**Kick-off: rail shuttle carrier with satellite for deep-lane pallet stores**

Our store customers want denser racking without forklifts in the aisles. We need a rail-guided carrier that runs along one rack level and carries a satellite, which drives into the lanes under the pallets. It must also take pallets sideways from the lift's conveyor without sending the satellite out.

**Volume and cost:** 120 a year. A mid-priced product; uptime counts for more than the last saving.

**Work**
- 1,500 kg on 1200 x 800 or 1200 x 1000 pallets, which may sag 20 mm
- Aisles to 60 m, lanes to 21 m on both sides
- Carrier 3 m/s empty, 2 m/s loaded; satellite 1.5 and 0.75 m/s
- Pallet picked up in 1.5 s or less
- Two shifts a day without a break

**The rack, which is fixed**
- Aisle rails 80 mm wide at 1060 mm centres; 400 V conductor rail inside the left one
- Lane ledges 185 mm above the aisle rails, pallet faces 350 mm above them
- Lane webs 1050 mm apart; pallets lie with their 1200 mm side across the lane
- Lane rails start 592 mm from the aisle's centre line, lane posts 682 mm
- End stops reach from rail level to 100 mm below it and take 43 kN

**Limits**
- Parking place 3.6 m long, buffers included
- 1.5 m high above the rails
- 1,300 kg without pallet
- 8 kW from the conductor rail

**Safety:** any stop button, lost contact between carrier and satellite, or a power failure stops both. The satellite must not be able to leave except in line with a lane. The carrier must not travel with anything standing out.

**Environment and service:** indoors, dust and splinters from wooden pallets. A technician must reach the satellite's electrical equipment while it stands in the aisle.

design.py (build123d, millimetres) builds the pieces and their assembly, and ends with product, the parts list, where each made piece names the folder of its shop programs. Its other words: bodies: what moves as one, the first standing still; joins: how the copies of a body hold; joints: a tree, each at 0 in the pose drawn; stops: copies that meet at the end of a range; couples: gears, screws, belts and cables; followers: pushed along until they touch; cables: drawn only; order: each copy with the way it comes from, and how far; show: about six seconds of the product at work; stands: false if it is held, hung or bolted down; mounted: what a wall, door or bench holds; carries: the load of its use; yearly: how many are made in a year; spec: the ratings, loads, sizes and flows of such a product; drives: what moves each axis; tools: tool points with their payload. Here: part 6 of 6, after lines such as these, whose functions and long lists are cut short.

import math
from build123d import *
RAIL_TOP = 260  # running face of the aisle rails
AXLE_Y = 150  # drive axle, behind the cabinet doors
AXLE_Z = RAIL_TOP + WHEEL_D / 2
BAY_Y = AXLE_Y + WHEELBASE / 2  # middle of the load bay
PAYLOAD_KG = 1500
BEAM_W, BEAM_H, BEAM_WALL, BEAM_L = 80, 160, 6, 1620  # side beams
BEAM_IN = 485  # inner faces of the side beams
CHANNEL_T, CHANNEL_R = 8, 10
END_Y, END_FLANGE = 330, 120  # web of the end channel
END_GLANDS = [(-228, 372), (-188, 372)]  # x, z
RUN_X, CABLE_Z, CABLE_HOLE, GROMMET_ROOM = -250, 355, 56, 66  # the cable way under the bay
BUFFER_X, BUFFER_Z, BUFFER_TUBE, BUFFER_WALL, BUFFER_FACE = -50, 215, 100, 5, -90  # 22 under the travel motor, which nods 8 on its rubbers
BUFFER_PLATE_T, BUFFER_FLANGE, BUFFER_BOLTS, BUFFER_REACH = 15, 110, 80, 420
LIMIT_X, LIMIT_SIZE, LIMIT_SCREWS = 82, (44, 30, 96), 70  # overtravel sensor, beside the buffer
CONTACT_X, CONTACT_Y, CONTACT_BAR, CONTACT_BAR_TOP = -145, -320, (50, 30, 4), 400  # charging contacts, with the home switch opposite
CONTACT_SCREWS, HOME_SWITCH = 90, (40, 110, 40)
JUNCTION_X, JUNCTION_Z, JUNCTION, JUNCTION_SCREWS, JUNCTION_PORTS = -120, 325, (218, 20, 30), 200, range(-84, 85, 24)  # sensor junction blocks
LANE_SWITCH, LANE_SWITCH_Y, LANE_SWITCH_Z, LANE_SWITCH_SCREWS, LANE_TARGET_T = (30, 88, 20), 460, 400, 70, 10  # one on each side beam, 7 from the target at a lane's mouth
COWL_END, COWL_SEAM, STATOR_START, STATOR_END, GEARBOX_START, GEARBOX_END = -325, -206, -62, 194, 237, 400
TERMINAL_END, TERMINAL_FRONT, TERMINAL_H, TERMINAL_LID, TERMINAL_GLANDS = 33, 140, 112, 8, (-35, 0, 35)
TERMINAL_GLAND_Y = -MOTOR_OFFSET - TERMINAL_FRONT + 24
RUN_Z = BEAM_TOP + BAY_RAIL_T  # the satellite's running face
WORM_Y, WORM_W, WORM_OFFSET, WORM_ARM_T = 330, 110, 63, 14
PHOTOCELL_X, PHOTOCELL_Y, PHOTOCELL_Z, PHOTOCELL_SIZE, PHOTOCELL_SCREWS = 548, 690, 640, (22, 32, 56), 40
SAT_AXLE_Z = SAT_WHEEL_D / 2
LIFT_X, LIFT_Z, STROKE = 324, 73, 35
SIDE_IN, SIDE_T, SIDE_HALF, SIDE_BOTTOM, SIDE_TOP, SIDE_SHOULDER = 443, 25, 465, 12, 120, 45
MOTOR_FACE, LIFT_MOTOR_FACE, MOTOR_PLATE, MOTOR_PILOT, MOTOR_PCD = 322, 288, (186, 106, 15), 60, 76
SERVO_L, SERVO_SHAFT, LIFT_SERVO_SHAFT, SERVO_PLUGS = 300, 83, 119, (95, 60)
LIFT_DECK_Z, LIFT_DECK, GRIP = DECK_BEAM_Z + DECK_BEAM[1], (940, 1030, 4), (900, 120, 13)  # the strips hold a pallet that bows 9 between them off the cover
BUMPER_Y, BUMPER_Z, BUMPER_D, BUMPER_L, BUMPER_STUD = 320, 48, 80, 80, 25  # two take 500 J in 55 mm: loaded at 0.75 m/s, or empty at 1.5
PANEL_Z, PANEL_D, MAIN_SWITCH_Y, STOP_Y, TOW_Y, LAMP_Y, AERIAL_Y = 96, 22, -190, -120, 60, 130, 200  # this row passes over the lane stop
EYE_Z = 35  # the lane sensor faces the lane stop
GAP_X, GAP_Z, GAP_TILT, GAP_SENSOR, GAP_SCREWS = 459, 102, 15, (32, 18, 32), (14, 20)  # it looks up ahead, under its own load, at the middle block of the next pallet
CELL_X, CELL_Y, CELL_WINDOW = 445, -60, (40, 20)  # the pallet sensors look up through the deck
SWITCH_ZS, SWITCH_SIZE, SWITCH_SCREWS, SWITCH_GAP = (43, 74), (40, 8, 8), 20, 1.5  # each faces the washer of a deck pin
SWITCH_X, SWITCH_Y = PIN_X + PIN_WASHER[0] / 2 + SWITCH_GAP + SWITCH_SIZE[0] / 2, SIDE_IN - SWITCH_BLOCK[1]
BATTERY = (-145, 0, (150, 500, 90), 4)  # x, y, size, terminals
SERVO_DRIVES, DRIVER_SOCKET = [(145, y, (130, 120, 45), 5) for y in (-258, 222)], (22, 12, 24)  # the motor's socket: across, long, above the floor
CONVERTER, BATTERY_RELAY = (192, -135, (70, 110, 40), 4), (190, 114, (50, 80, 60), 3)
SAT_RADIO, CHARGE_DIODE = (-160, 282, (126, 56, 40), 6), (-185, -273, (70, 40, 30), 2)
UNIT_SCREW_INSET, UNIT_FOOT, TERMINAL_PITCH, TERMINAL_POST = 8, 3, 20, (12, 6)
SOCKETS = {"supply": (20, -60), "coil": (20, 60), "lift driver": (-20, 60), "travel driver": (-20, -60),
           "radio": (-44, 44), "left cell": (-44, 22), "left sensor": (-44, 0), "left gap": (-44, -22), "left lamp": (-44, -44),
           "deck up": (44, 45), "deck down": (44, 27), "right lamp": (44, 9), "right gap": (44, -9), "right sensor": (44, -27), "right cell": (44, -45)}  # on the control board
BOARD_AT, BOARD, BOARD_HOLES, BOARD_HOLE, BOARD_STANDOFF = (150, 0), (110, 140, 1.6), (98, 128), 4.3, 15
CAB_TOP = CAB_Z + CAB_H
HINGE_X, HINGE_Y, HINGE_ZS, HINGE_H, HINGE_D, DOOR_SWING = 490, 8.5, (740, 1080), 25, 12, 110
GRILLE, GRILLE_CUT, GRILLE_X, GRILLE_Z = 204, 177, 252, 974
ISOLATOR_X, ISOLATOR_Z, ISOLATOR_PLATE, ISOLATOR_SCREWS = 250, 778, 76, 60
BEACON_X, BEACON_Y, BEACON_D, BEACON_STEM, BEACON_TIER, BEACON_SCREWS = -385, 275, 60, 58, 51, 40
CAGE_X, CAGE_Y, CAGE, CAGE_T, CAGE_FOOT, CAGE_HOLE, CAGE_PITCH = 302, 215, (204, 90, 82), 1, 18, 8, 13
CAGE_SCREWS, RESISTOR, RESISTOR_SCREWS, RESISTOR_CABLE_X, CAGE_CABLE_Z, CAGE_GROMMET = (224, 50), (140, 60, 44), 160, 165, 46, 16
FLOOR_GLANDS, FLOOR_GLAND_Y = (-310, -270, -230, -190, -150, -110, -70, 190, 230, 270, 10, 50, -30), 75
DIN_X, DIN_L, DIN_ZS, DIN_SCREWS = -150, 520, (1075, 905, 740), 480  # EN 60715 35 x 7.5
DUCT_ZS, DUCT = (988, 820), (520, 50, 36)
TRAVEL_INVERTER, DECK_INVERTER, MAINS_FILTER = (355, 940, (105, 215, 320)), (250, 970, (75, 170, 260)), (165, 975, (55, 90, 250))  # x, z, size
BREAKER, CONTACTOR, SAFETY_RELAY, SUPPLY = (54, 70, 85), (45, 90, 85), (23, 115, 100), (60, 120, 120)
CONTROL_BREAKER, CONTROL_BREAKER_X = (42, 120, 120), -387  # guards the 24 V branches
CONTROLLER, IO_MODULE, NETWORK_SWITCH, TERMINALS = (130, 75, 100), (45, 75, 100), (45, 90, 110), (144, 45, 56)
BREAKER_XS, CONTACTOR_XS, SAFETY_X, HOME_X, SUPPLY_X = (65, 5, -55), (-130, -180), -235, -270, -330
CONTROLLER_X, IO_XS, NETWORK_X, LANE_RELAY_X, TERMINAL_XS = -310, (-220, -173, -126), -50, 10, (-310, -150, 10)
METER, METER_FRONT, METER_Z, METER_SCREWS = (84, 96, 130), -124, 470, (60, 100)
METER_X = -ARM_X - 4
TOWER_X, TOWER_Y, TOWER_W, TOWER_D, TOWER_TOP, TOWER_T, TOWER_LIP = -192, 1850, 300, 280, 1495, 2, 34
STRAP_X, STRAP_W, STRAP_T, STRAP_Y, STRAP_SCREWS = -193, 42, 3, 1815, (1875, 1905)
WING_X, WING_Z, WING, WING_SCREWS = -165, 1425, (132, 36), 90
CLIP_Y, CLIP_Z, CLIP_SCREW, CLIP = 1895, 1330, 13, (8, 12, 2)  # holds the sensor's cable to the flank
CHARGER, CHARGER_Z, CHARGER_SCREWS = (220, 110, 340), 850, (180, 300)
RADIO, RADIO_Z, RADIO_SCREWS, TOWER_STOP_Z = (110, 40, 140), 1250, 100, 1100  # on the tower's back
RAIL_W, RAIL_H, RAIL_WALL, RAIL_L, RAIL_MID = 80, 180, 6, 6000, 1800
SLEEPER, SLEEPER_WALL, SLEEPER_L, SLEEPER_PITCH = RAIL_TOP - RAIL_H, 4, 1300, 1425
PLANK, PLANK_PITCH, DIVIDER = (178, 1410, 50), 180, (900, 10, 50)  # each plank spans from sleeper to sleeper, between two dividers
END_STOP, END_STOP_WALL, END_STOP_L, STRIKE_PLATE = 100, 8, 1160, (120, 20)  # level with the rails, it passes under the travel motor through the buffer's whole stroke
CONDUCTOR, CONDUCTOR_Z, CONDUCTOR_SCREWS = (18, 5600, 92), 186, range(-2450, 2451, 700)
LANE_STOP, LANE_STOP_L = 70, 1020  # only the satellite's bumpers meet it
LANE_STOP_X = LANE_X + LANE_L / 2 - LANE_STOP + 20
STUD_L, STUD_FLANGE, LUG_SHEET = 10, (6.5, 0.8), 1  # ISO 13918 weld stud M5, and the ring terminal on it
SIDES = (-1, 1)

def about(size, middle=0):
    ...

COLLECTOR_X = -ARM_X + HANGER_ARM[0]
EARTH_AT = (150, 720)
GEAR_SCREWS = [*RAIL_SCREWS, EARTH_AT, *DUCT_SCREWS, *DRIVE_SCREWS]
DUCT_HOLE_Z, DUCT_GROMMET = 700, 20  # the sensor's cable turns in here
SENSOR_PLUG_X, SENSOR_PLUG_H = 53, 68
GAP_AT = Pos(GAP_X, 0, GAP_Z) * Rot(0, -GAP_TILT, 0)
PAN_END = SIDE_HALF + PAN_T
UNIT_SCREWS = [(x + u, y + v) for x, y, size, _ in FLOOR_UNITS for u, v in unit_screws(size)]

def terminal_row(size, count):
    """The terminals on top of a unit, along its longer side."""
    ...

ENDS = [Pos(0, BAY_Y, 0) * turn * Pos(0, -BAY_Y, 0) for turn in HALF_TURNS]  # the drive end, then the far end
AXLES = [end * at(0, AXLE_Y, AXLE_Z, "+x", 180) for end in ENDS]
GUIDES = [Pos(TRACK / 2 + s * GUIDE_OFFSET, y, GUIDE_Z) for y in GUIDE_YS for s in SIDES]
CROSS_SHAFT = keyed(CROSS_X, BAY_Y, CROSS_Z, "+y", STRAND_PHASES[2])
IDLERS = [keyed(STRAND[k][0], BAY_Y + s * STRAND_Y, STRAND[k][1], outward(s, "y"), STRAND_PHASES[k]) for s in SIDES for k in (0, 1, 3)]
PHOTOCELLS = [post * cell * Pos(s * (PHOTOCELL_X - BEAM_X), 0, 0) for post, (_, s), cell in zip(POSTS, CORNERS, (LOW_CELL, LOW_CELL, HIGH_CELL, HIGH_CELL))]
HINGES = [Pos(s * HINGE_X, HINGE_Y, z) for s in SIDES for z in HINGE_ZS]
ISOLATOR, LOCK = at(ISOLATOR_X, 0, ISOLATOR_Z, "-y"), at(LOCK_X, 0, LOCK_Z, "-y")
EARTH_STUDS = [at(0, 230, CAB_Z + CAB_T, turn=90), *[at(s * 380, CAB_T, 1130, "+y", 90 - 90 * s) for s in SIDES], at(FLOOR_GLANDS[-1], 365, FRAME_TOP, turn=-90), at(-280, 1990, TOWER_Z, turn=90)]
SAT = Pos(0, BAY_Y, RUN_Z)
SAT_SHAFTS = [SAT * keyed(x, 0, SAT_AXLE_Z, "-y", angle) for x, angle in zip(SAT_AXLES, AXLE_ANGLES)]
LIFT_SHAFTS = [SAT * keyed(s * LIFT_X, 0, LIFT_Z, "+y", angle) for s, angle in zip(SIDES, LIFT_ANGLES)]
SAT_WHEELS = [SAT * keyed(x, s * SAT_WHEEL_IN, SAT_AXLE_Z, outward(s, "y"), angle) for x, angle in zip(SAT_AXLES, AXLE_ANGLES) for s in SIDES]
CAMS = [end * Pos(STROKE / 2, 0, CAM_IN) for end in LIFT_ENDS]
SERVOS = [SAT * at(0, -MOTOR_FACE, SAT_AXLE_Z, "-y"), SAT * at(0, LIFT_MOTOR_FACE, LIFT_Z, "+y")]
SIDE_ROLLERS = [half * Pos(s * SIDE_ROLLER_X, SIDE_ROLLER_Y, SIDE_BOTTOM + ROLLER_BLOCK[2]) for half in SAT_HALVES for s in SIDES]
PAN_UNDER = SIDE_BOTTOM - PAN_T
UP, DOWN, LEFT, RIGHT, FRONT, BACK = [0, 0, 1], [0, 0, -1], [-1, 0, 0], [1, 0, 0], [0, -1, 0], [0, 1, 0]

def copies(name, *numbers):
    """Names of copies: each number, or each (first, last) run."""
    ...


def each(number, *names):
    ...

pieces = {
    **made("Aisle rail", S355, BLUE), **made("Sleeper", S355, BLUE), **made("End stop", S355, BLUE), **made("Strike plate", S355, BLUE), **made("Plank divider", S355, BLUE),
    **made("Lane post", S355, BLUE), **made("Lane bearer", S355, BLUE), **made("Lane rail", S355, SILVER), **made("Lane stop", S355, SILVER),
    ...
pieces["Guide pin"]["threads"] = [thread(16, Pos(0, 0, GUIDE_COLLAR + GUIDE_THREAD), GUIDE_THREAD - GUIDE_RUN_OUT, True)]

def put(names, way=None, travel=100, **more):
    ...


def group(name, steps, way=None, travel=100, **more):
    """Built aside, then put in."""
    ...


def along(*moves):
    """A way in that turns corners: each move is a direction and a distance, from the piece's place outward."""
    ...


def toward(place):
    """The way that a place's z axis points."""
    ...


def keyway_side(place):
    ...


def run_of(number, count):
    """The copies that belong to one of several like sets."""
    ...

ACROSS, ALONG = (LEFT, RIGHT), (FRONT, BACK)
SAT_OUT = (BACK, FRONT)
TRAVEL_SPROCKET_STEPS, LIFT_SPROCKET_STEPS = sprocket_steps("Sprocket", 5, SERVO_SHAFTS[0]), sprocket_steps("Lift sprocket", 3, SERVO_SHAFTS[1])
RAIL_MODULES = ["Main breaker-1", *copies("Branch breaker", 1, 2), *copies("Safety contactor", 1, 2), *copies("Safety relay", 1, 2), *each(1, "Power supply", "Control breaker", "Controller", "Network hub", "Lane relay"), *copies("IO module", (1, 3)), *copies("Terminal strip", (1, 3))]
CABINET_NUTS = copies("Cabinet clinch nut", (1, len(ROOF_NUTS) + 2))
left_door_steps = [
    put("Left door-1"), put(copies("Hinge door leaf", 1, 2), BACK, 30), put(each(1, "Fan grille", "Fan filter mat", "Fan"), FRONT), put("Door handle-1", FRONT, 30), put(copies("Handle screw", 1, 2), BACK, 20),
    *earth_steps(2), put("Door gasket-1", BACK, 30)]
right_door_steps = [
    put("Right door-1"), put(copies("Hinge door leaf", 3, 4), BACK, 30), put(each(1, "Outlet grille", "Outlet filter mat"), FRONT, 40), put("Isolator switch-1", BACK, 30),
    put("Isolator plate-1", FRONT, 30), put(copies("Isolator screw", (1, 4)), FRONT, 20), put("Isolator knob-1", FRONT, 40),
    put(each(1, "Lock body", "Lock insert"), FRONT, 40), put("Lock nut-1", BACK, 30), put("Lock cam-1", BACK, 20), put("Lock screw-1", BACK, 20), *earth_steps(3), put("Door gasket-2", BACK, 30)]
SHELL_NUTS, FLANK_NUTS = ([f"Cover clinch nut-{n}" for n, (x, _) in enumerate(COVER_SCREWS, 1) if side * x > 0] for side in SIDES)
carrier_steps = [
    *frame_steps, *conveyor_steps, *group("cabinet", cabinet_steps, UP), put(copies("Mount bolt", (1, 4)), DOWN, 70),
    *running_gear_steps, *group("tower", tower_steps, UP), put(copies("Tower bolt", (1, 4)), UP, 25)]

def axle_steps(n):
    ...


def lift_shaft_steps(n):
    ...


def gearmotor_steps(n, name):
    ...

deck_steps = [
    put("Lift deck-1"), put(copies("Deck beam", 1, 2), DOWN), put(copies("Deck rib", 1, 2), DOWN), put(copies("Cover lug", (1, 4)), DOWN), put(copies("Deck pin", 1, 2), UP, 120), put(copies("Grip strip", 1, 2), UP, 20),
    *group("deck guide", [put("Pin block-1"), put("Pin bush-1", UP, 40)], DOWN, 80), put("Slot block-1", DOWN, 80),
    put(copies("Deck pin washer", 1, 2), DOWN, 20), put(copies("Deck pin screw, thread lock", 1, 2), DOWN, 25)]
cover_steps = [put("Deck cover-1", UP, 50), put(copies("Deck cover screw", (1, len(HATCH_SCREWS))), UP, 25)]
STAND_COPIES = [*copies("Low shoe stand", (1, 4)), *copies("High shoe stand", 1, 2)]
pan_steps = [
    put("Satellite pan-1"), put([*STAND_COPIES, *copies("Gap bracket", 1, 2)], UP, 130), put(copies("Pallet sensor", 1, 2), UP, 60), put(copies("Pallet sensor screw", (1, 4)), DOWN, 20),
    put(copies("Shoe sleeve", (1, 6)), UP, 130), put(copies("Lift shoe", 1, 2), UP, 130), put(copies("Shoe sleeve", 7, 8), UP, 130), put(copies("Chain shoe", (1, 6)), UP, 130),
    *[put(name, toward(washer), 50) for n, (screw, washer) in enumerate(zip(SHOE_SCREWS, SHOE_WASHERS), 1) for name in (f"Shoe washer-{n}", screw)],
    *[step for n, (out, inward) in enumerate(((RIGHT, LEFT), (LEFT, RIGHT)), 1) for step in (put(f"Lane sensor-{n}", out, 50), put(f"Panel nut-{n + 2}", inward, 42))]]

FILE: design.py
satellite_steps = [
    put("Side plate-2"), *[step for n in (1, 2) for step in group(f"lift shaft {n}", lift_shaft_steps(n), BACK)],
    *[step for n in (1, 2, 3, 4) for step in group(f"satellite axle {n}", axle_steps(n), path=along((BACK, 58), (UP, 150)))], put("Side plate-1", BACK),
    *group("satellite drive", gearmotor_steps(1, "Satellite") + TRAVEL_SPROCKET_STEPS, UP, 150), *group("lift drive", gearmotor_steps(2, "Lift") + LIFT_SPROCKET_STEPS, UP, 150),
    put([*copies("Motor block", 1, 2), *copies("Lift motor block", 1, 2)], UP), put(copies("Motor block screw", (1, 4)), FRONT, 160), put(copies("Lift motor block screw", (1, 4)), BACK, 190),
    put("Lift sensor block-1", FRONT, 15), put(copies("Lift sensor", 1, 2), FRONT, 10), put(copies("Lift sensor screw", (1, 4)), FRONT, 28),
    *group("pan", pan_steps, DOWN, 130), put(copies("Pan floor screw, thread lock", (1, 10)), DOWN, 20),
    *[put(f"{name}-{n}", in_place="threaded") for name in ("Motor chain", "Axle chain", "Lift chain") for n in (1, 2)],
    put(each(1, "Charging pad", "Home target"), DOWN, 20), put(copies("Pad screw", (1, 4)), UP, 15), put("Pad bush-1", UP, 15),
    put([*each(1, "Battery", "Converter", "Battery contactor", "Satellite radio", "Charge diode"), *copies("Servo driver", 1, 2), *copies("Board standoff", (1, 4))], UP, 130),
    put(copies("Unit screw", (1, len(UNIT_SCREWS))), UP, 120), put(copies("Board standoff screw", (1, 4)), DOWN, 20), put("Control board-1", UP, 120), put(copies("Board screw", (1, 4)), UP, 15),
    *[step for n, (out, inward) in enumerate(((RIGHT, LEFT), (LEFT, RIGHT)), 1) for step in (
        put(copies("Pan end screw, thread lock", run_of(n, 4)), out, 25), put(copies("Bumper", run_of(n, 2)), out, 30), put(copies("Bumper nut", run_of(n, 2)), inward, 21),
        put(f"Gap sensor-{n}", path=along((inward, 10), (UP, 60))), put(copies("Gap sensor screw", run_of(n, 2)), ALONG[n - 1], 30), put(f"Tow eye-{n}", out, 25), put(f"Tow eye nut-{n}", inward, 20),
        put(each(n, "Stop button", "Status lamp", "Satellite aerial"), out, 50), put(copies("Panel nut", n, n + 4, n + 6), inward, 42))],
    put("Main switch-1", LEFT, 50), put("Panel nut-9", RIGHT, 42),
    *[step for n in (1, 2, 3, 4) for step in (
        *group(f"side roller {n}", [put(f"Roller block-{n}"), put(each(n, "Side roller stud", "Side roller"), UP, 30)], SAT_OUT[n > 2], 60), put(copies("Roller block screw", run_of(n, 2)), SAT_OUT[n > 2], 70))],
    *[step for n, wheel in enumerate(SAT_WHEELS, 1) for step in (
        put(f"Satellite wheel key-{n}", keyway_side(wheel), 20), *group(f"satellite wheel {n}", [put(f"Satellite wheel-{n}"), put(f"Satellite tread-{n}", toward(wheel), 50)], toward(wheel), 50),
        put(f"Satellite wheel cap-{n}", toward(wheel), 30), put(f"Satellite wheel screw, thread lock-{n}", toward(wheel), 40))],
    *group("deck", deck_steps, UP), *[put(copies("Pin block screw", run_of(n, 2)), out, 50) for n, out in enumerate(SAT_OUT, 1)], *cover_steps]

rack_steps = [
    put("Sleeper-1"), put("Aisle rail-1", UP), put(copies("Sleeper", (2, 5)), DOWN), put("Aisle rail-2", UP), put("End stop-1", FRONT), put("End stop-2", BACK),
    put(copies("Strike plate", 1, 2), UP, 120), put(copies("Plank divider", (1, 5)), UP, 200),
    put("Conductor rail-1", RIGHT), put(copies("Conductor screw", (1, len(CONDUCTOR_SCREWS))), RIGHT, 30), put(copies("Walkway plank", (1, 20)), UP, 200),
    put(copies("Lane post", (1, 12)), UP), put(copies("Lane bearer", (1, 6)), UP), put(copies("Lane bearer", 7, 8), UP), put(copies("Lane flare block", (1, 4)), UP), put(copies("Lane rail", (1, 4)), UP), put(copies("Lane stop", 1, 2), UP, 200),
    *[put(names, inward, 30) for n, inward in enumerate(ACROSS[::-1], 1) for names in (f"Lane target-{n}", copies("Lane target screw, thread lock", run_of(n, 2)))]]

order = [*rack_steps, *group("carrier", carrier_steps, UP, 450), put("Collector-1", path=along((RIGHT, 125), (FRONT, 450))), put(copies("Collector screw", 1, 2), FRONT, 250), *group("satellite", satellite_steps, UP, 300)]

# ---- What moves, and how


def put_in(steps):
    """Every copy that these steps put."""
    return [name for step in steps for name in (put_in(step["steps"]) if "group" in step else step["put"]) if name[0] != "@"]


def put_in_but(steps, *names):
    return [copy for copy in put_in(steps) if not copy.startswith(names)]


def numbered(numbers, *names):
    return [copy for name in names for copy in copies(name, *numbers)]


def hinge(name, on, place, axis=None, **more):
    return {"name": name, "type": "hinge", "on": on, "moves": name, "at": list(place.position), "axis": axis or toward(place), **more}


def slide(name, on, moves, place, axis, span, **more):
    return {"name": name, "type": "slide", "on": on, "moves": moves, "at": list(place.position), "axis": axis, "range": span, **more}


def rolling(wheel, way, tread, track):
    return {"follows": wheel, "drive": way, "between": [tread, track], "friction": True}


def chained(follows, drive, driven, driver, chain):
    return {"follows": follows, "drive": drive, "between": [driven, driver], "belt": chain}


def joined(how, *pairs):
    return [[a, b, how] for a, others in pairs for b in ([others] if isinstance(others, str) else others)]


WHEEL_PARTS = ("Wheel core", "Wheel tread", "Wheel clamp", "Axle bearing inner ring")
SAT_WHEEL_PARTS = ("Satellite wheel key", "Satellite wheel", "Satellite tread", "Satellite wheel cap", "Satellite wheel screw, thread lock")
LOCK_PARTS = each(1, "Lock insert", "Lock cam", "Lock screw")
moving = {
    "drive axle": [*each(1, "Axle", "Gearbox key", "Travel output", "Output grub screw"), *numbered((1, 2), *WHEEL_PARTS), *copies("Axle grub screw", (1, 4))],
    "idle axle": ["Axle-2", *numbered((3, 4), *WHEEL_PARTS), *copies("Axle grub screw", (5, 8))],
    **{f"guide roller {n}": [f"Guide roller-{n}"] for n in (1, 2, 3, 4)},
    "deck chains": [*each(1, "Cross shaft", "Worm key", "Deck output"), "Output grub screw-2", *copies("Cross grub screw", (1, 4)),
                    *numbered((1, 2), "Drive sprocket key", "Drive sprocket", "Drive sprocket screw", "Cross bearing inner ring")],
    **{f"idler {n}": [f"Idler sprocket-{n}"] for n in range(1, 7)},
    "left door": put_in(left_door_steps), "right door": [copy for copy in put_in(right_door_steps) if copy not in (*LOCK_PARTS, "Isolator knob-1")], "lock": LOCK_PARTS, "isolator": ["Isolator knob-1"],
    "satellite motor": ["Satellite output-1", *put_in(TRAVEL_SPROCKET_STEPS)],
    **{f"satellite axle {n}": [*put_in_but(axle_steps(n), "Roller bearing outer ring"), *numbered([run_of(n, 2)], *SAT_WHEEL_PARTS)] for n in (1, 2, 3, 4)},
    **{f"side roller {n}": [f"Side roller-{n}"] for n in (1, 2, 3, 4)},
    "lift": ["Lift output-1", *put_in(LIFT_SPROCKET_STEPS)],
    **{f"lift shaft {n}": put_in_but(lift_shaft_steps(n), "Roller bearing outer ring", "Needle ring", "Ring tyre") for n in (1, 2)},
    **{f"lift ring {n}": each(n, "Ring tyre", "Needle ring") for n in (1, 2, 3, 4)},
    "deck": put_in_but(deck_steps + cover_steps, "Pin block", "Pin bush", "Slot block")}
in_motion = {copy for body in moving.values() for copy in body}
bodies = {
    "rack": put_in(rack_steps), "carrier": [copy for copy in (*put_in(carrier_steps), "Collector-1", *copies("Collector screw", 1, 2)) if copy not in in_motion],
    "satellite": [copy for copy in put_in(satellite_steps) if copy not in in_motion], **moving}

CHANNELS = (("Front channel-1", (1, 2)), ("Rear channel-1", (3, 4)))
BAY_CHANNELS = each(1, "Near bay channel", "Far bay channel")
joins = [
    *joined("weld", *[(f"Aisle rail-{n}", copies("Sleeper", (1, 5))) for n in (1, 2)], *[(f"End stop-{n}", [*copies("Aisle rail", 1, 2), f"Strike plate-{n}"]) for n in (1, 2)],
            *[each(n, "Sleeper", "Plank divider") for n in range(1, 6)], *[(f"Lane flare block-{n}", [f"Lane bearer-{(n + 1) // 2 + 6}", f"Lane rail-{n}"]) for n in range(1, 5)],
            *[(f"Lane bearer-{n}", [*copies("Lane post", run_of(n, 2)), *copies("Lane rail", run_of((n + 2) // 3, 2))]) for n in range(1, 7)],
            *[(f"Lane bearer-{n + 6}", [f"Lane bearer-{3 * n - 2}", *copies("Lane rail", run_of(n, 2))]) for n in (1, 2)], *[(f"Lane stop-{n}", copies("Lane rail", run_of(n, 2))) for n in (1, 2)]),
    *joined("rests", *[(f"Walkway plank-{n}", copies("Sleeper", (n + 4) // 5, (n + 9) // 5)) for n in range(1, 21)]),  # their clips are left out
    *joined("weld", ("Side beam-1", [*numbered((1, 4), "Bearing plate", "Bay flare block"), *BAY_CHANNELS]), ("Side beam-2", [*numbered((2, 3), "Bearing plate", "Bay flare block"), *BAY_CHANNELS, *copies("Guide bracket", 1, 2), "Torque lug-2"]),
            *[(channel, [*copies("Bearing plate", plates), f"Buffer pad-{n}"]) for n, (channel, plates) in enumerate(CHANNELS, 1)], ("Front channel-1", [*copies("Cabinet arm", 1, 2), "Torque lug-1"]),
            ("Contact bar-1", BAY_CHANNELS), ("Cable tray-1", BAY_CHANNELS), ("Arm tie-1", copies("Cabinet arm", 1, 2)), ("Rear deck-1", ["Rear channel-1", *copies("Bearing plate", 3, 4)]),
            *[pair for n in (1, 2) for pair in ((f"Buffer pad-{n}", BAY_CHANNELS[n - 1]), (f"Buffer tube-{n}", each(n, "Buffer pad", "Buffer plate")), (f"Guide bracket-{n}", f"Bearing plate-{n + 1}"), (f"Chain cheek-{n}", f"Strip bar-{n}"))]),
    *joined("weld", ("Cabinet shell-1", numbered((1, 2), "Cabinet side", "Cabinet foot")), *[(f"Cabinet side-{n}", copies("Hinge pin leaf", run_of(n, 2))) for n in (1, 2)],
            ("Left door-1", copies("Hinge door leaf", 1, 2)), ("Right door-1", copies("Hinge door leaf", 3, 4)),
            *[(wall, each(1, "Tower foot", "Tower head", "Tower cap")) for wall in each(1, "Tower shell", "Tower flank")], ("Tower flank-1", each(1, "Tower shell", "Side duct")), ("Side duct-1", "Tower foot-1"),
            ("Tower cap-1", "Tower head-1"), *zip(copies("Earth stud", (1, 5)), each(1, "Cabinet shell", "Left door", "Right door", "Front channel", "Tower foot")),
            ("Satellite pan-1", [*STAND_COPIES, *copies("Gap bracket", 1, 2)]), ("Lift deck-1", [*numbered((1, 2), "Deck beam", "Deck rib"), *copies("Cover lug", (1, 4))]), *[(f"Deck rib-{n}", copies("Deck beam", 1, 2)) for n in (1, 2)]),
    *joined("overmould", *[(f"Wheel tread-{n}", f"Wheel core-{n}") for n in range(1, 5)], *[(f"Satellite tread-{n}", f"Satellite wheel-{n}") for n in range(1, 9)]),
    *joined("clamp", *[(f"Wheel clamp-{n}", [f"Wheel core-{n}", f"Axle-{(n + 1) // 2}"]) for n in range(1, 5)]),
    *joined("press", ("Cabinet shell-1", CABINET_NUTS), ("Mounting plate-1", copies("Gear clinch nut", (1, len(GEAR_SCREWS)))), ("Tower cap-1", copies("Tower clinch nut", 1, 2)),
            ("Tower shell-1", SHELL_NUTS), ("Tower flank-1", [*FLANK_NUTS, "Clip clinch nut-1"]), ("Satellite pan-1", "Pad bush-1"),
            ("Pin block-1", "Pin bush-1"), *[each(n, "Deck beam", "Deck pin") for n in (1, 2)], *[each(n, "Ring tyre", "Needle ring") for n in (1, 2, 3, 4)],
            *[(shaft, copies("Roller bearing inner ring", run_of(n, 2))) for n, shaft in enumerate((*copies("Satellite axle", (1, 4)), *copies("Lift shaft", 1, 2)), 1)]),
    *joined("snap", ("Left door-1", "Fan grille-1"), ("Right door-1", "Outlet grille-1"), ("Resistor cage-1", "Cage grommet-1"), ("Tower flank-1", "Tower grommet-1"),
            *zip((*BAY_CHANNELS, "Rear channel-1", "Tower foot-1"), copies("Frame grommet", (1, 4))),
            ("Mounting rail-1", RAIL_MODULES[:9]), ("Mounting rail-2", RAIL_MODULES[9:15]), ("Mounting rail-3", RAIL_MODULES[15:])),
    *joined("glue", ("Lift deck-1", copies("Grip strip", 1, 2)), ("Left door-1", "Door gasket-1"), ("Right door-1", "Door gasket-2"))]

STOP_FACE = RAIL_MID - RAIL_L / 2 + STRIKE_PLATE[1]
TRAVEL = [STOP_FACE - (BUFFER_FACE - BUFFER_REACH), 2 * RAIL_MID - STOP_FACE - (2 * BAY_Y - BUFFER_FACE + BUFFER_REACH)]  # a whole aisle is some 60 m
REACH = LANE_STOP_X - LANE_STOP / 2 - PAN_END - BUMPER_L  # whole lanes are up to 21 m deep
joints = [
    slide("travel", "rack", "carrier", Pos(0, BAY_Y, RAIL_TOP), BACK, TRAVEL),
    hinge("drive axle", "carrier", AXLES[0], RIGHT), hinge("idle axle", "carrier", AXLES[1], RIGHT),
    *[hinge(f"guide roller {n}", "carrier", guide) for n, guide in enumerate(GUIDES, 1)],
    hinge("deck chains", "carrier", CROSS_SHAFT), *[hinge(f"idler {n}", "carrier", place, BACK) for n, place in enumerate(IDLERS, 1)],
    hinge("lock", "right door", LOCK, range=[0, 90], holds_by=["Lock cam-1", "Mullion-1"]),
    hinge("right door", "carrier", HINGES[2], UP, range=[0, DOOR_SWING], after={"lock": 90}, holds_by="hand"),
    hinge("left door", "carrier", HINGES[0], DOWN, range=[0, DOOR_SWING], after={"lock": 90, "right door": 90}, holds_by="hand"),
    hinge("isolator", "right door", ISOLATOR, range=[0, 90], holds_by=["Isolator knob-1", "Isolator plate-1"]),
    slide("satellite", "carrier", "satellite", SAT, RIGHT, [-REACH, REACH], lifts_off=True),  # out in a lane it stands on the rack, and it is launched only in line with one
    hinge("satellite motor", "satellite", SERVOS[0], BACK), *[hinge(f"satellite axle {n}", "satellite", shaft, BACK) for n, shaft in enumerate(SAT_SHAFTS, 1)],
    *[hinge(f"side roller {n}", "satellite", roller) for n, roller in enumerate(SIDE_ROLLERS, 1)],
    hinge("lift", "satellite", SERVOS[1], BACK, range=[0, 180]), *[hinge(f"lift shaft {n}", "satellite", shaft) for n, shaft in enumerate(LIFT_SHAFTS, 1)],
    *[hinge(f"lift ring {n}", f"lift shaft {(n + 1) // 2}", cam, BACK) for n, cam in enumerate(CAMS, 1)],
    slide("deck", "satellite", "deck", SAT * Pos(0, 0, LIFT_DECK_Z), UP, [0, STROKE])]

stops = [
    *[{"joint": "travel", "at": end, "between": each(n, "Buffer rod", "Strike plate")} for n, end in enumerate(TRAVEL, 1)],
    {"joint": "satellite", "at": -REACH, "between": ["Bumper-3", "Lane stop-1"]}, {"joint": "satellite", "at": REACH, "between": ["Bumper-1", "Lane stop-2"]}]

couples = [
    rolling("drive axle", "travel", "Wheel tread-1", "Aisle rail-1"), rolling("idle axle", "travel", "Wheel tread-3", "Aisle rail-2"),
    *[chained(f"idler {n}", "deck chains", f"Idler sprocket-{n}", f"Drive sprocket-{(n + 2) // 3}", f"Deck chain-{(n + 2) // 3}") for n in range(1, 7)],
    rolling("satellite axle 2", "satellite", "Satellite tread-3", "Bay rail-1"),
    chained("satellite motor", "satellite axle 2", "Sprocket-7", "Sprocket-2", "Motor chain-1"), chained("satellite axle 1", "satellite axle 2", "Sprocket-1", "Sprocket-3", "Axle chain-1"),
    chained("satellite axle 3", "satellite motor", "Sprocket-5", "Sprocket-8", "Motor chain-2"), chained("satellite axle 4", "satellite axle 3", "Sprocket-6", "Sprocket-4", "Axle chain-2"),
    *[chained(f"lift shaft {n}", "lift", f"Lift sprocket-{n}", f"Lift sprocket-{5 - n}", f"Lift chain-{n}") for n in (1, 2)]]

followers = [{"joint": "deck", "between": ["Deck beam-2", "Ring tyre-1"], "toward": -1}]

drives = [
    {"joint": "travel", "by": each(1, "Travel gearmotor", "Travel output"), "rated": 1880, "peak": 2800, "speed": 3000, "brake": True},  # 19.5 N m x 12.7 x 0.95 on the wheels
    {"joint": "deck chains", "by": each(1, "Deck gearmotor", "Deck output"), "rated": 135, "peak": 200, "speed": 336, "brake": True},  # 3.75 N m x 50 x 0.72, against 99 with the pallet on the chains' rollers (friction 0.14); 0.28 m/s
    {"joint": "satellite", "by": each(1, "Satellite gearmotor", "Satellite output"), "rated": 1315, "peak": 2500, "speed": 1500, "brake": True},  # 4.2 N m x 20 x 0.94 on the wheels
    {"joint": "lift", "by": each(1, "Lift gearmotor", "Lift output"), "rated": 345, "peak": 600, "speed": 180, "brake": True}]

# ---- Cables

SIGNAL, CORE, EARTH, PLUS = "#55585a plastic", "#27408b plastic", "#9db82e plastic", "#b3241c plastic"


def run(body, d, *corners):
    """Points and headings along straight runs, with a bend at each corner."""
    corners = [Vector(c) for c in corners]
    spans = [b - a for a, b in zip(corners, corners[1:])]
    ways = [span.normalized() for span in spans]
    points = [(corners[0], ways[0])]
    for k, corner in enumerate(corners[1:-1]):
        room = [spans[n].length * (0.95 if n in (0, len(spans) - 1) else 0.49) for n in (k, k + 1)]
        reach = min(5 * d * math.tan(math.radians(ways[k].get_angle(ways[k + 1]) / 2)) + d, *room)
        points += [(corner - ways[k] * reach, ways[k]), (corner + ways[k + 1] * reach, ways[k + 1])]
    return [[body, [round(v, 1) for v in point], [round(v, 3) for v in way]] for point, way in (*points, (corners[-1], ways[-1]))]


def cable(d, finish, *corners):
    return {"d": d, "finish": finish, "through": run("carrier", d, *corners)}


def door_cable(d, finish, door, fixed, swinging):
    """Hangs beside the hinges, where it only twists."""
    return {"d": d, "finish": finish, "through": run("carrier", d, *fixed) + run(door, d, *swinging)}


def satellite_cable(d, finish, *corners):
    return {"d": d, "finish": finish, "through": run("satellite", d, *[SAT.position + Vector(c) for c in corners])}


def at_end(n, *corners):
    """Corners of the drive end (0), or the same ones at the far end (1)."""
    return [(ENDS[n] * Pos(*c)).position for c in corners]


def floor_gland(n, above, below):
    """Down through a gland of the cabinet's floor."""
    return [(FLOOR_GLANDS[n], FLOOR_GLAND_Y, z) for z in (above, below)]


def ducted(y, x0, z0, duct, x1, z1):
    """From a terminal into a wiring duct, along it, and out through another slot."""
    return [(x0, y, z0), (x0, y, DUCT_ZS[duct]), (x1, y, DUCT_ZS[duct]), (x1, y, z1)]


def arch(y, x0, z0, over, x1, z1):
    return [(x0, y, z0), (x0, y, over), (x1, y, over), (x1, y, z1)]


def port(n, y):
    """Into a port of the junction block at the drive end."""
    return [(JUNCTION_X + JUNCTION_PORTS[n], v, JUNCTION_Z) for v in (y, END_Y + CHANNEL_T + 2 * JUNCTION[1])]

def socket(name, z):
    """Up from a socket of the control board."""
    return [(BOARD_AT[0] + SOCKETS[name][0], BOARD_AT[1] + SOCKETS[name][1], v) for v in (SIDE_BOTTOM + BOARD_STANDOFF + BOARD[2], z)]


def terminal(unit, n, z):
    """Up from one of the terminals of a unit on the satellite's floor."""
    x, y, size, count = unit
    u, v = terminal_row(size, count)[n]
    return [(x + u, y + v, w) for w in (SIDE_BOTTOM + size[2] + TERMINAL_POST[1], z)]


def battery_lug(n, x):
    """Level, away from one of the battery's terminals."""
    (u, y, z), _ = terminal(BATTERY, n, 0)
    return [(v, y, z - 0.5) for v in (u + math.copysign(TERMINAL_POST[0] / 2, x - u), x)]


def panel(side, y):
    """Over the lift shaft, into the back of a device in the satellite's end wall."""
    return [(side * x, side * y, z) for x, z in ((LIFT_X - 30, 106), (LIFT_X + 30, 106), (PAN_END - 70, PANEL_Z), (PAN_END - 44, PANEL_Z))]


def under_axle(side, y, z, *corners):
    """Down between the inner axle and the lift shaft, and on below the shafts."""
    return [(side * u, side * v, w) for u, v, w in ((LIFT_X - 42, y, 106), (LIFT_X - 42, y, z), *corners)]


def pallet_sensor(side):
    y, z = CELL_Y - PHOTOCELL_SIZE[2] / 2 - 14, SIDE_BOTTOM + PHOTOCELL_SIZE[1] / 2
    return under_axle(side, y - 33, z, (CELL_X, y - 33, z), (CELL_X, y, z))


def lane_sensor(side):
    return under_axle(side, 0, EYE_Z, (PAN_END - 44, 0, EYE_Z))


def gap_sensor(side):
    """Over the lift shaft, and from below into its plug."""
    plug = [tuple((GAP_AT * Pos(-GAP_SENSOR[0] - x, 0, 0)).position) for x in (40, 14)]
    return [(side * u, side * v, w) for u, v, w in ((LIFT_X - 50, 22, 104), (LIFT_X + 25, 12, 104), *plug)]


def lug(n, lead):
    """Along the barrel of an earth lug, into its end."""
    return [(EARTH_STUDS[n] * Pos(24 + x, 0, STUD_FLANGE[1] + 3)).position for x in (lead, 0)]


def edges(row, size):
    return about(size[2], DIN_ZS[row])


(BREAKER_LOW, BREAKER_TOP), (RELAY_LOW, RELAY_TOP), (SUPPLY_LOW, SUPPLY_TOP) = edges(0, BREAKER), edges(0, SAFETY_RELAY), edges(0, SUPPLY)
(IO_LOW, IO_TOP), (HUB_LOW, HUB_TOP), (STRIP_LOW, STRIP_TOP) = edges(1, IO_MODULE), edges(1, NETWORK_SWITCH), edges(2, TERMINALS)
LANE_RELAY_LOW, LANE_RELAY_TOP = edges(1, SAFETY_RELAY)
BRANCH_X, BRANCH_LOW = CONTROL_BREAKER_X - 3, edges(0, CONTROL_BREAKER)[0]  # the 24 V branches leave over a slot of the duct
(TRAVEL_LOW, TRAVEL_TOP), (DECK_LOW, DECK_TOP), (FILTER_LOW, FILTER_TOP) = (about(size[2], z) for _, z, size in (TRAVEL_INVERTER, DECK_INVERTER, MAINS_FILTER))
MOTOR_GLAND_Y, CHARGER_LOW = AXLE_Y + TERMINAL_GLAND_Y, CHARGER_Z - CHARGER[2] / 2
PHOTOCELL_PLUGS = [[(cell * Pos(0, PHOTOCELL_SIZE[1] / 2, -PHOTOCELL_SIZE[2] / 2 - z)).position for z in (14, 34)] for cell in PHOTOCELLS]
LANE_PLUG = (-BEAM_IN - BEAM_W - LANE_SWITCH[2] / 2, BAY_Y - LANE_SWITCH_Y - LANE_SWITCH[1] / 2 - 14, LANE_SWITCH_Z)
METER_PLUG = (METER_FRONT + 15, METER_Z + METER[2] / 2 - 8)
SERVO_PLUG_YS = [[s * (face - SERVO_L + z) for z in SERVO_PLUGS] for s, face in zip(SIDES, (MOTOR_FACE, LIFT_MOTOR_FACE))]
SENSOR_PLUG, CLIP_X = (WING_X + SENSOR_PLUG_X, STRAP_Y + STRAP_T + 13), TOWER_X + TOWER_W / 2 + CLIP[0] / 2 + CLIP[2]
LIMIT_PLUG, TOWER_BACK = (BUFFER_FACE - LIMIT_SIZE[1] / 2, BUFFER_Z - 20), TOWER_Y + TOWER_D
HOME_PLUG = (BAY_Y - CONTACT_Y, CONTACT_BAR_TOP + HOME_SWITCH[2] / 2)
NEAR_DRIVER, FAR_DRIVER = SERVO_DRIVES

# Supply rails
#   400 V 3-phase, 16 A: conductor rail > collector (60 A) > 4 x 4 mm2 > first terminal strip > door isolator (40 A) > main breaker (16 A) > 3 x 2.5 mm2 > filter > two safety contactors in series > both inverters.
#     Two breakers of 6 A feed the 24 V supply and the charger with 1.5 mm2. The carrier never travels while its chains run, and the travel inverter's intake is limited to 6.5 kW, so it draws 15 A at most.
#   Earth: the fourth pole > first strip, which serves the left door > link of 6 mm2 > third strip > a wire and a stud or screw each for mounting plate, cabinet, right door and frame.
#     The motors and the charger have an earth core; the tower's stud hangs on the charger's.
#   24 V, 10 A: power supply > 2 x 2.5 mm2 > control breaker > a channel of 2 A each for the controller, its I/O, the safety relays, the hub and the second strip (4 A in all).
#     That strip feeds the fan, the distance meter, both junction blocks and, by a link to the third strip, the radio (1.5 A).
#     The I/O lights the signal tower, and the first safety relay feeds each contactor's coil by a line of its own.
#   48 V, 80 A: satellite battery (20 Ah, own fuse and protection) > battery contactor (100 A) > both servo drivers, by one core of 16 mm2 for each pole.
#   48 V, 20 A: charger > brushes > pad > diode with its fuse of 25 A > battery, by 2 x 4 mm2. The diode keeps the bare pad dead. The controller enables the charger only while the home switch is closed,
#     and stops it before it launches the satellite, so the contacts part without current.
#   24 V, 4 A on the satellite: battery > main switch with its breaker (5 A) > converter > control board (fuse 2 A) > sensors, lamps, radio and the contactor's coil (1 A in all).
# Loads
#   Travel motor (11 A, 17 A peak), its brake and its encoder: travel inverter (12.5 A, 19 A peak), by three cables through the terminal box's glands; braking resistor on the chopper.
#   Deck motor (2.5 A), its brake and its encoder: deck inverter (3.2 A), one hybrid cable.
#   Satellite motor (32 A, 61 A peak) and lift motor (24 A, 42 A peak), brakes and encoders: one servo driver each (35 A, 70 A peak), by a cable of 4 x 6 + 2 x 1 mm2 and an encoder cable.
#     The drivers share one RS-485 line to the control board; the radio has another to itself.
#   Distance meter and radio: hub. Lift, lane, gap and pallet sensors: control board.
# Stop circuit, two channels throughout
#   The tower's stop button is wired to the radio, the satellite's two to the satellite's radio. Both radios open their safe outputs when any button is pressed, or when they lose each other.
#   On the carrier that output lies in series with the overtravel sensors on the first safety relay: it drops both contactors and the inverters' safe torque off, and the spring brakes close.
#   On the satellite it drops both drivers' safe torque off and the coil of the battery contactor; the brakes close.
#   The aisle's gate and the isolator cut the 400 V, and with it the radio, so they stop the satellite too. Relay and control board stay off until the store sends a reset.
#   The home switch and both light barriers, in series, work the second safety relay, which lies in the travel inverter's safe torque off: the carrier moves only with its satellite home and no pallet standing out.
#   Both lane switches, in series, work the lane relay once the carrier has stood in line with a lane for 0.5 s. It closes the radio's enable input, and the satellite's radio then frees the safe torque off
#     of the satellite's travel driver: away from a lane that drive has no torque, and its spring brake holds the satellite in the bay.
# Each line but the 16 mm2 cores holds all the cores of its circuit, and ends at its unit's housing; ferrules, plugs and cable ties are left out
cables = [
    cable(12, "black rubber", (COLLECTOR_X, 90, CONDUCTOR_Z + CONDUCTOR[2] / 2), (COLLECTOR_X, 90, 440), *floor_gland(0, 700, 530)[::-1], (-310, 200, 700), (-310, 307, 650), (-310, 307, STRIP_LOW)),  # mains in
    door_cable(10, "black rubber", "right door", [(-260, 307, STRIP_LOW), (-260, 307, 650), (440, 260, 650), (440, 140, 650), (440, 140, 1010), (428, 50, 1010), (428, 50, 930)],
               [(428, 40, 770), (428, 40, 690), (ISOLATOR_X, 45, 690), (ISOLATOR_X, 45, ISOLATOR_Z - 39)]),  # to the isolator
    door_cable(10, "black rubber", "right door", [(65, 300, BREAKER_TOP), (65, 300, 1170), (412, 60, 1170), (412, 50, 1040)],
               [(412, 40, 910), (412, 40, 860), (ISOLATOR_X, 45, 860), (ISOLATOR_X, 45, ISOLATOR_Z + 39)]),  # from the isolator
    cable(8, "black rubber", (80, 272, BREAKER_LOW), (80, 272, 990), (120, 255, 920), (120, 255, 800), (175, 255, 800), (175, 255, FILTER_LOW)),  # to the filter
    cable(8, "black rubber", *arch(255, 165, FILTER_TOP, 1150, -130, BREAKER_TOP)),  # to the contactors
    cable(8, "black rubber", *arch(262, -125, BREAKER_LOW, 995, -185, BREAKER_LOW)),
    cable(8, "black rubber", *arch(275, -180, BREAKER_TOP, 1160, 330, TRAVEL_TOP)[:2], (330, 200, 1160), (330, 200, TRAVEL_TOP)),  # to the inverters
    cable(8, "black rubber", *arch(180, 320, TRAVEL_TOP, 1135, 260, DECK_TOP)),
    cable(8, "black rubber", *arch(272, 65, BREAKER_LOW, 1000, 10, BREAKER_LOW)), cable(8, "black rubber", *arch(272, -5, BREAKER_LOW, 1000, -60, BREAKER_LOW)),  # to the small breakers
    cable(7, "black rubber", *arch(310, 5, BREAKER_TOP, 1165, SUPPLY_X, SUPPLY_TOP)),  # to the 24 V supply
    cable(7, CORE, *arch(260, SUPPLY_X, SUPPLY_LOW, 980, BRANCH_X, BRANCH_LOW)),  # to the control breaker
    cable(4, CORE, *ducted(296, BRANCH_X, BRANCH_LOW, 0, -290, IO_TOP)), cable(4, CORE, *ducted(302, BRANCH_X, BRANCH_LOW, 0, -230, RELAY_LOW)), cable(4, CORE, *ducted(308, BRANCH_X, BRANCH_LOW, 0, -70, HUB_TOP)),  # 24 V
    cable(4, CORE, *ducted(290, BRANCH_X, BRANCH_LOW, 0, -170, IO_TOP)), *[cable(3, SIGNAL, *arch(272, a, IO_TOP, IO_TOP + 20, a + 28, IO_TOP)) for a in (-258, -211, -164)],  # I/O supply and bus
    cable(4, CORE, (BRANCH_X, 230, BRANCH_LOW), (BRANCH_X, 230, 792), (-190, 300, 792), (-190, 300, STRIP_TOP)),  # 24 V to the sensors' terminals
    *[cable(4, CORE, *arch(y, SAFETY_X, RELAY_TOP, 1150, x - 10, BREAKER_TOP)) for x, y in zip(CONTACTOR_XS, (300, 290))],  # each contactor's coil
    cable(4, CORE, *arch(298, -105, STRIP_TOP, 778, -30, STRIP_TOP)),  # 24 V to the third strip
    cable(4, CORE, *arch(260, -40, HUB_TOP, 985, LANE_RELAY_X, LANE_RELAY_TOP)),  # lane relay: 24 V,
    cable(4, SIGNAL, (LANE_RELAY_X, 240, LANE_RELAY_LOW), (LANE_RELAY_X, 240, 794), (-85, 294, 794), (-85, 294, STRIP_TOP)),  # both channels of its input,
    cable(4, SIGNAL, (LANE_RELAY_X, 308, LANE_RELAY_LOW), (LANE_RELAY_X, 308, STRIP_TOP)),  # and the enable for the radio
    cable(5, CORE, *arch(270, SAFETY_X, RELAY_TOP, 1150, HOME_X, RELAY_TOP)),  # 24 V and safe torque off to the second relay
    cable(4, CORE, (HOME_X, 238, RELAY_TOP), (HOME_X, 238, 1180), (380, 150, 1180), (380, 150, TRAVEL_TOP)),  # safe torque off
    cable(4, CORE, (SAFETY_X, 228, RELAY_TOP), (SAFETY_X, 228, 1145), (235, 170, 1145), (235, 170, DECK_TOP)),
    *[cable(4, SIGNAL, (x, 228, RELAY_LOW), (x, 228, 786), (to, 300, 786), (to, 300, STRIP_TOP)) for x, to in ((SAFETY_X, -110), (HOME_X, -150))],  # both channels of each relay's input
    *[cable(3, SIGNAL, (x, 284, RELAY_LOW), (x, 284, IO_TOP)) for x in (SAFETY_X + 5, HOME_X)],  # reset and state
    cable(4, SIGNAL, *ducted(314, -270, IO_TOP, 0, -50, HUB_TOP)), cable(4, SIGNAL, *ducted(296, -170, IO_LOW, 1, -130, STRIP_TOP)), cable(4, SIGNAL, *ducted(302, -110, IO_LOW, 1, -10, STRIP_TOP)),
    cable(4, SIGNAL, *arch(310, -90, STRIP_TOP, 790, -50, STRIP_TOP)),  # stop line and overtravel sensors in series
    cable(5, SIGNAL, (-35, 255, HUB_LOW), (-35, 255, 785), (230, 215, 785), (230, 215, DECK_LOW)), cable(5, SIGNAL, *arch(190, 270, DECK_LOW, 750, 315, TRAVEL_LOW)),  # field bus
    cable(6, EARTH, *ducted(315, -256, STRIP_TOP, 1, 76, STRIP_TOP)),  # earth link
    cable(5, EARTH, (70, 307, STRIP_LOW), (70, 307, 670), (215, 327, 670), (215, 327, EARTH_AT[1]), (EARTH_AT[0] + 24, 327, EARTH_AT[1])), cable(5, EARTH, (0, 307, STRIP_LOW), *lug(0, 53)),  # earth: plate, cabinet,
    *[door_cable(5, EARTH, door, [(x, 307, STRIP_LOW), (x, 307, 670), (s * 452, 230, 670), (s * 444, 50, 670), (s * 444, 50, 760)], [(s * 444, 40, 930), (s * 444, 40, 1130), *lug(n, 24)])
      for n, s, x, door in ((1, -1, -340, "left door"), (2, 1, 40, "right door"))],  # doors,
    cable(6, EARTH, (FLOOR_GLANDS[-1], 307, STRIP_LOW), (FLOOR_GLANDS[-1], 307, 680), floor_gland(-1, 680, 0)[0], *lug(3, 266)), cable(5, EARTH, (-280, 2070, CHARGER_LOW), *lug(4, 56)),  # frame, tower
    cable(5, SIGNAL, (BEACON_X, BEACON_Y, CAB_TOP + BEACON_STEM + BEACON_TIER), (BEACON_X, BEACON_Y, 1170), (-440, 300, 1110), (-440, 308, DUCT_ZS[1]), (-230, 308, DUCT_ZS[1]), (-230, 308, IO_LOW)),
    door_cable(4, CORE, "left door", [(-210, 307, STRIP_LOW), (-210, 307, 675), (-428, 50, 675), (-428, 50, 760)], [(-428, 40, 900), (-428, 40, GRILLE_Z), (-GRILLE_X - 75, 40, GRILLE_Z)]),  # fan
    cable(6, "black rubber", (CAGE_X - RESISTOR[0] / 2, CAGE_Y, CAB_TOP + CAGE_CABLE_Z), (RESISTOR_CABLE_X, CAGE_Y, CAB_TOP + CAGE_CABLE_Z), (RESISTOR_CABLE_X, CAGE_Y, CAB_TOP),
          (RESISTOR_CABLE_X, CAGE_Y, 1140), (360, 225, 1140), (360, 225, TRAVEL_TOP)),

    *[cable(d, "black rubber", (x, 130 + 35 * k, TRAVEL_LOW), (x, 130 + 35 * k, 710), *floor_gland(7 + k, 705, 530), (200 + 16 * k, -130 - 16 * k, 525), (125 + 14 * k, MOTOR_GLAND_Y, AXLE_Z + z), (TERMINAL_END - 12, MOTOR_GLAND_Y, AXLE_Z + z))
      for k, (d, x, z) in enumerate(zip((13, 11, 9), (325, 355, 385), TERMINAL_GLANDS[::-1]))],  # travel motor: power, brake, encoder
    cable(8, "black rubber", (COWL_END + 94, -154, AXLE_Z - 22), (-150, -154, AXLE_Z - 22), (-110, -160, AXLE_Z - 45), (STATOR_START, -160, AXLE_Z - 45)),  # encoder to the terminal box
    cable(10, "black rubber", (245, 180, DECK_LOW), (245, 180, 720), *floor_gland(3, 720, 510), (END_GLANDS[1][0], 245, 510), (END_GLANDS[1][0], 245, END_GLANDS[1][1]), (END_GLANDS[1][0], 390, END_GLANDS[1][1]),
          (RUN_X, 490, CABLE_Z), (RUN_X, 1150, CABLE_Z), (-100, 1200, CABLE_Z), (160, 1230, 300), (160, BAY_Y + WORM_Y - 118, 300)),  # deck motor
    cable(10, "black rubber", (-55, 285, BREAKER_TOP), (-55, 285, 1175), (-90, 170, 1175), (-90, 170, 760), *floor_gland(2, 740, 510), (END_GLANDS[0][0], 245, 510), (END_GLANDS[0][0], 245, END_GLANDS[0][1]),
          (END_GLANDS[0][0], 420, END_GLANDS[0][1]), (RUN_X - 10, 500, 365), (RUN_X - 10, 1950, 365), (-205, 1950, 470), (-205, 1950, 625), (-240, 2070, 625), (-240, 2070, CHARGER_LOW)),  # to the charger
    cable(10, "black rubber", (-150, 2070, CHARGER_LOW), (-150, 2070, 625), (-190, 1975, 625), (-190, 1975, 470), (RUN_X + 10, 1975, 365), (RUN_X + 10, 1000, 365), (RUN_X, 900, 415),
          (RUN_X, BAY_Y + CONTACT_Y, 415), (CONTACT_X - 35, BAY_Y + CONTACT_Y, 415)),  # to the brushes
    cable(4, SIGNAL, (-110, 2070, CHARGER_LOW), (-110, 2070, 610), (-192, 1960, 610), (-192, 1960, 440), (RUN_X + 17, 1940, CABLE_Z), (RUN_X + 17, 1760, CABLE_Z), *at_end(1, (0, 445, 380), *port(6, 420))),  # charger's enable
    cable(6, SIGNAL, (-60, 262, HUB_LOW), (-60, 262, 790), *floor_gland(1, 760, 535), (-280, METER_PLUG[0], 552), (METER_X + 22, METER_PLUG[0], 552), (METER_X + 22, *METER_PLUG)),  # distance meter: data,
    cable(6, CORE, (-85, 307, STRIP_LOW), (-85, 307, 695), *floor_gland(11, 695, 560), (FLOOR_GLANDS[11], -10, 560), (-225, -10, 560), (-250, -35, 548), (-250, -85, 548), (-290, METER_PLUG[0], 566),
          (METER_X, METER_PLUG[0], 566), (METER_X, *METER_PLUG)),  # and 24 V
    cable(6, SIGNAL, (-47, 270, HUB_LOW), (-47, 270, 780), *floor_gland(6, 780, 500), (-256, 280, 420), (-256, 420, 420), (RUN_X - 10, 500, 345), (RUN_X - 10, 1935, 345), (-185, 1943, 470), (-185, 1943, RADIO_Z + 4),
          (TOWER_X, 2050, RADIO_Z + 4), (TOWER_X, TOWER_BACK, RADIO_Z + 4)),  # radio
    cable(6, SIGNAL, (20, 307, STRIP_LOW), (20, 307, 685), *floor_gland(10, 685, 500), (36, 280, 409), (36, 400, 409), (RUN_X, 505, 338), (RUN_X, 1950, 338), (-207, 1966, 470), (-207, 1966, RADIO_Z - 3),
          (TOWER_X - 4, 2050, RADIO_Z - 3), (TOWER_X - 4, TOWER_BACK, RADIO_Z - 3)),  # the radio's 24 V, stop line and enable
    cable(5, SIGNAL, *[(TOWER_X + x, TOWER_BACK - y, z) for x, y, z in ((0, 44, TOWER_STOP_Z), (0, 80, TOWER_STOP_Z), (4, 80, RADIO_Z - 3), (4, 0, RADIO_Z - 3))]),  # the tower's stop button
    cable(5, SIGNAL, (CONTACT_X - HOME_SWITCH[0] / 2 - 14, *HOME_PLUG), (RUN_X + 17, *HOME_PLUG), (RUN_X + 17, 1330, CABLE_Z), (RUN_X + 17, 510, CABLE_Z), *port(3, 440)),  # home switch
    cable(7, SIGNAL, (-150, 307, STRIP_LOW), (-150, 307, 680), *floor_gland(4, 680, 500), (-150, 280, 420), (-150, 450, 420), (-170, 480, 370), *port(1, 480)),  # front trunk
    cable(7, SIGNAL, (-110, 307, STRIP_LOW), (-110, 307, 680), *floor_gland(5, 680, 500), (-65, 280, 420), (-65, 400, 420), (RUN_X + 10, 480, 345), (RUN_X + 10, 1700, 345), *at_end(1, *port(1, 480))),  # rear trunk
    *[cable(5, SIGNAL, *plug, *at_end(n // 2, (s * PHOTOCELL_X, 430, 565), (s * 500, 476, 575), (s * 430, 476, 575), (s * 430, 476, 305), *port(k, 430)))
      for n, (plug, (s, k)) in enumerate(zip(PHOTOCELL_PLUGS, ((-1, 2), (1, 5)) * 2))],
    *[cable(5, SIGNAL, *at_end(n, LANE_PLUG, (LANE_PLUG[0], 490, LANE_SWITCH_Z), (LANE_PLUG[0], 490, 565), (-440, 490, 565), (-440, 490, 315), (-400, 410, 315), *port(0, 410)))
      for n in (0, 1)],  # lane switches
    *[cable(5, SIGNAL, *at_end(n, (BUFFER_X + LIMIT_X + 36, *LIMIT_PLUG), (100, *LIMIT_PLUG), (100, -30, LIMIT_PLUG[1]), (4, 60, BUFFER_Z), (4, 490, BUFFER_Z), (4, 490, JUNCTION_Z), *port(4, 455)))
      for n in (0, 1)],  # overtravel sensors
    cable(8, "black rubber", (*SENSOR_PLUG, WING_Z + SENSOR_PLUG_H), (*SENSOR_PLUG, 1535), (-55, 1835, 1560), (15, 1845, 1505), (20, 1860, 1420), (CLIP_X, CLIP_Y, CLIP_Z + 40), (CLIP_X, CLIP_Y, 1200), (-8, CLIP_Y, 1000),
          (-8, CLIP_Y, DUCT_HOLE_Z - 2), (-110, CLIP_Y, DUCT_HOLE_Z - 2), (-175, 1958, 660), (-175, 1958, 440), (RUN_X, 1930, 374), (RUN_X, 1790, 374), *at_end(1, (0, 470, 350), *port(3, 470))),  # height sensor

    satellite_cable(8, PLUS, *battery_lug(2, -105), (-60, -22, 107.5), (60, -22, 107.5), *terminal(BATTERY_RELAY, 0, 110)[::-1]),  # plus
    *[satellite_cable(8, PLUS, *terminal(BATTERY_RELAY, 1, z), *terminal(driver, 4, z)[::-1]) for driver, z in zip(SERVO_DRIVES, (122, 110))],
    satellite_cable(8, "black rubber", *battery_lug(1, -115), (-70, -36, 107.5), (70, -36, 107.5), *terminal(NEAR_DRIVER, 3, 106)[::-1]), satellite_cable(8, "black rubber", *terminal(NEAR_DRIVER, 3, 122), *terminal(FAR_DRIVER, 3, 122)[::-1]),  # minus
    *[satellite_cable(15, "#e2761b plastic", (x, y - s * (size[1] / 2 + DRIVER_SOCKET[1]), SIDE_BOTTOM + DRIVER_SOCKET[2]), (x, plugs[0], z - 15), (58, plugs[0], z))
      for s, (x, y, size, _), plugs, z in zip(SIDES, SERVO_DRIVES, SERVO_PLUG_YS, (SAT_AXLE_Z, LIFT_Z))],  # motors and brakes
    *[satellite_cable(6, "#3f9a4a plastic", *terminal(driver, 0, 105), (100, plugs[1], z + 4), (58, plugs[1], z)) for driver, plugs, z in zip(SERVO_DRIVES, SERVO_PLUG_YS, (SAT_AXLE_Z, LIFT_Z))],  # encoders
    satellite_cable(10, "black rubber", (CONTACT_X, CONTACT_Y, PAN_UNDER), (CONTACT_X, CONTACT_Y, 85), *terminal(CHARGE_DIODE, 0, 85)[::-1]),  # charging pad
    satellite_cable(10, "black rubber", *terminal(CHARGE_DIODE, 1, 124), (-190, -150, 116), *battery_lug(0, -190)[::-1]),
    satellite_cable(4, CORE, *terminal(BATTERY, 3, 126), (-215, -MAIN_SWITCH_Y - 20, 120), *panel(-1, MAIN_SWITCH_Y)),
    satellite_cable(4, CORE, *panel(-1, MAIN_SWITCH_Y)[::-1], (-200, 195, 126), (-70, 60, 126), (60, -60, 126), *terminal(CONVERTER, 0, 90)[::-1]),
    satellite_cable(4, CORE, *socket("supply", 85), *terminal(CONVERTER, 3, 85)[::-1]), satellite_cable(4, CORE, *socket("coil", 98), (165, 125, 98), *terminal(BATTERY_RELAY, 2, 98)[::-1]),
    *[satellite_cable(4, SIGNAL, *socket(name, 90), *terminal(driver, 1, 90)[::-1]) for name, driver in zip(("travel driver", "lift driver"), SERVO_DRIVES)],
    satellite_cable(5, SIGNAL, *socket("radio", 118), (-75, 115, 118), *terminal(SAT_RADIO, 3, 118)[::-1]),
    satellite_cable(4, SIGNAL, *terminal(SAT_RADIO, 0, 110), (-250, 200, 110), (-260, -150, 108), *panel(-1, AERIAL_Y)),  # aerials
    satellite_cable(4, SIGNAL, *terminal(SAT_RADIO, 1, 128), (-70, 125, 128), (70, 125, 128), (230, 195, 128), *panel(1, AERIAL_Y)),
    satellite_cable(5, CORE, *terminal(SAT_RADIO, 2, 112), (-230, 135, 112), *panel(-1, STOP_Y)), satellite_cable(5, CORE, *panel(1, STOP_Y)[::-1], (210, -100, 130), (0, -25, 122), (-200, 100, 118), *panel(-1, STOP_Y)),  # stop buttons
    satellite_cable(4, CORE, *terminal(SAT_RADIO, 4, 124), (-70, 137, 124), (70, 137, 124), *terminal(FAR_DRIVER, 2, 105)[::-1]),  # safe torque off: the lift's on the stop output,
    satellite_cable(4, CORE, *terminal(SAT_RADIO, 5, 117), (-62, 142, 117), (62, 142, 117), (145, 110, 96), *terminal(NEAR_DRIVER, 2, 96)[::-1]),  # the travel's on the enable
    *[satellite_cable(4, SIGNAL, *socket(f"right {name}", 106), *way) for name, way in (("cell", pallet_sensor(1)), ("sensor", lane_sensor(1)), ("gap", gap_sensor(1)), ("lamp", panel(1, LAMP_Y)))],
    *[satellite_cable(4, SIGNAL, *socket(f"left {name}", 117), (-215, y, 117), *way) for name, y, way in (
        ("cell", 100, pallet_sensor(-1)), ("sensor", 0, lane_sensor(-1)), ("gap", -22, gap_sensor(-1)), ("lamp", -120, panel(-1, LAMP_Y)))],
    *[satellite_cable(3, SIGNAL, *socket(name, 60), (x, 60, 60), (x, 100, SIDE_BOTTOM + 2), (x, 280, SIDE_BOTTOM + 2), (x - 12, 310, 58), (x - 12, 390, 58), (x - 12, SWITCH_Y - 4, z), (SWITCH_X + SWITCH_SIZE[0] / 2, SWITCH_Y - 4, z))
      for name, x, z in zip(("deck down", "deck up"), (224, 219), SWITCH_ZS)]]  # along the floor, then through the chain's loop, tied to the shoe's stand

product = {
    "name": "Pallet shuttle carrier with satellite",
    "yearly": 120,
    "pieces": pieces, "bodies": bodies, "joins": joins, "joints": joints, "stops": stops, "couples": couples, "followers": followers, "drives": drives, "cables": cables, "order": order,
    "tools": [{"on": "Lift deck-1", "at": [0, BAY_Y, RUN_Z + LIFT_DECK_Z + LIFT_DECK[2]], "payload_kg": PAYLOAD_KG}],
    "show": [{"move": {"satellite": 1100}, "seconds": 1.2}, {"move": {"lift": 180}, "seconds": 0.8}, {"move": {"satellite": 0}, "seconds": 1.2}, {"move": {"lift": 0}, "seconds": 0.8},
             {"move": {"travel": 1800}, "seconds": 1.8}, {"move": {"deck chains": 540}, "seconds": 1.2, "steady": True}],
    "carries": [{"on": copies("Grip strip", 1, 2), "newtons": round(9.81 * PAYLOAD_KG)}],
    "stands": False, "mounted": [*copies("Sleeper", (1, 5)), *copies("Lane post", (1, 12))],  # the store's steelwork holds these; its bolts are left out
    "spec": {"grams": 1880000, "volts": 400, "watts": 8000,
             "loads": [{"on": "Strike plate-1", "newtons": 43000, "way": FRONT, "at": [BUFFER_X, STOP_FACE, BUFFER_Z]},  # the buffer's rating
                       {"on": "Walkway plank-3", "newtons": 1500, "way": DOWN, "at": [0, RAIL_MID - 1.5 * SLEEPER_PITCH, SLEEPER + PLANK[2]]},  # EN ISO 14122-2
                       *[{"on": block, "newtons": 4400, "way": FRONT} for block in ("Lane flare block-3", "Bay flare block-2")]]},  # shifting a loaded satellite into line
}
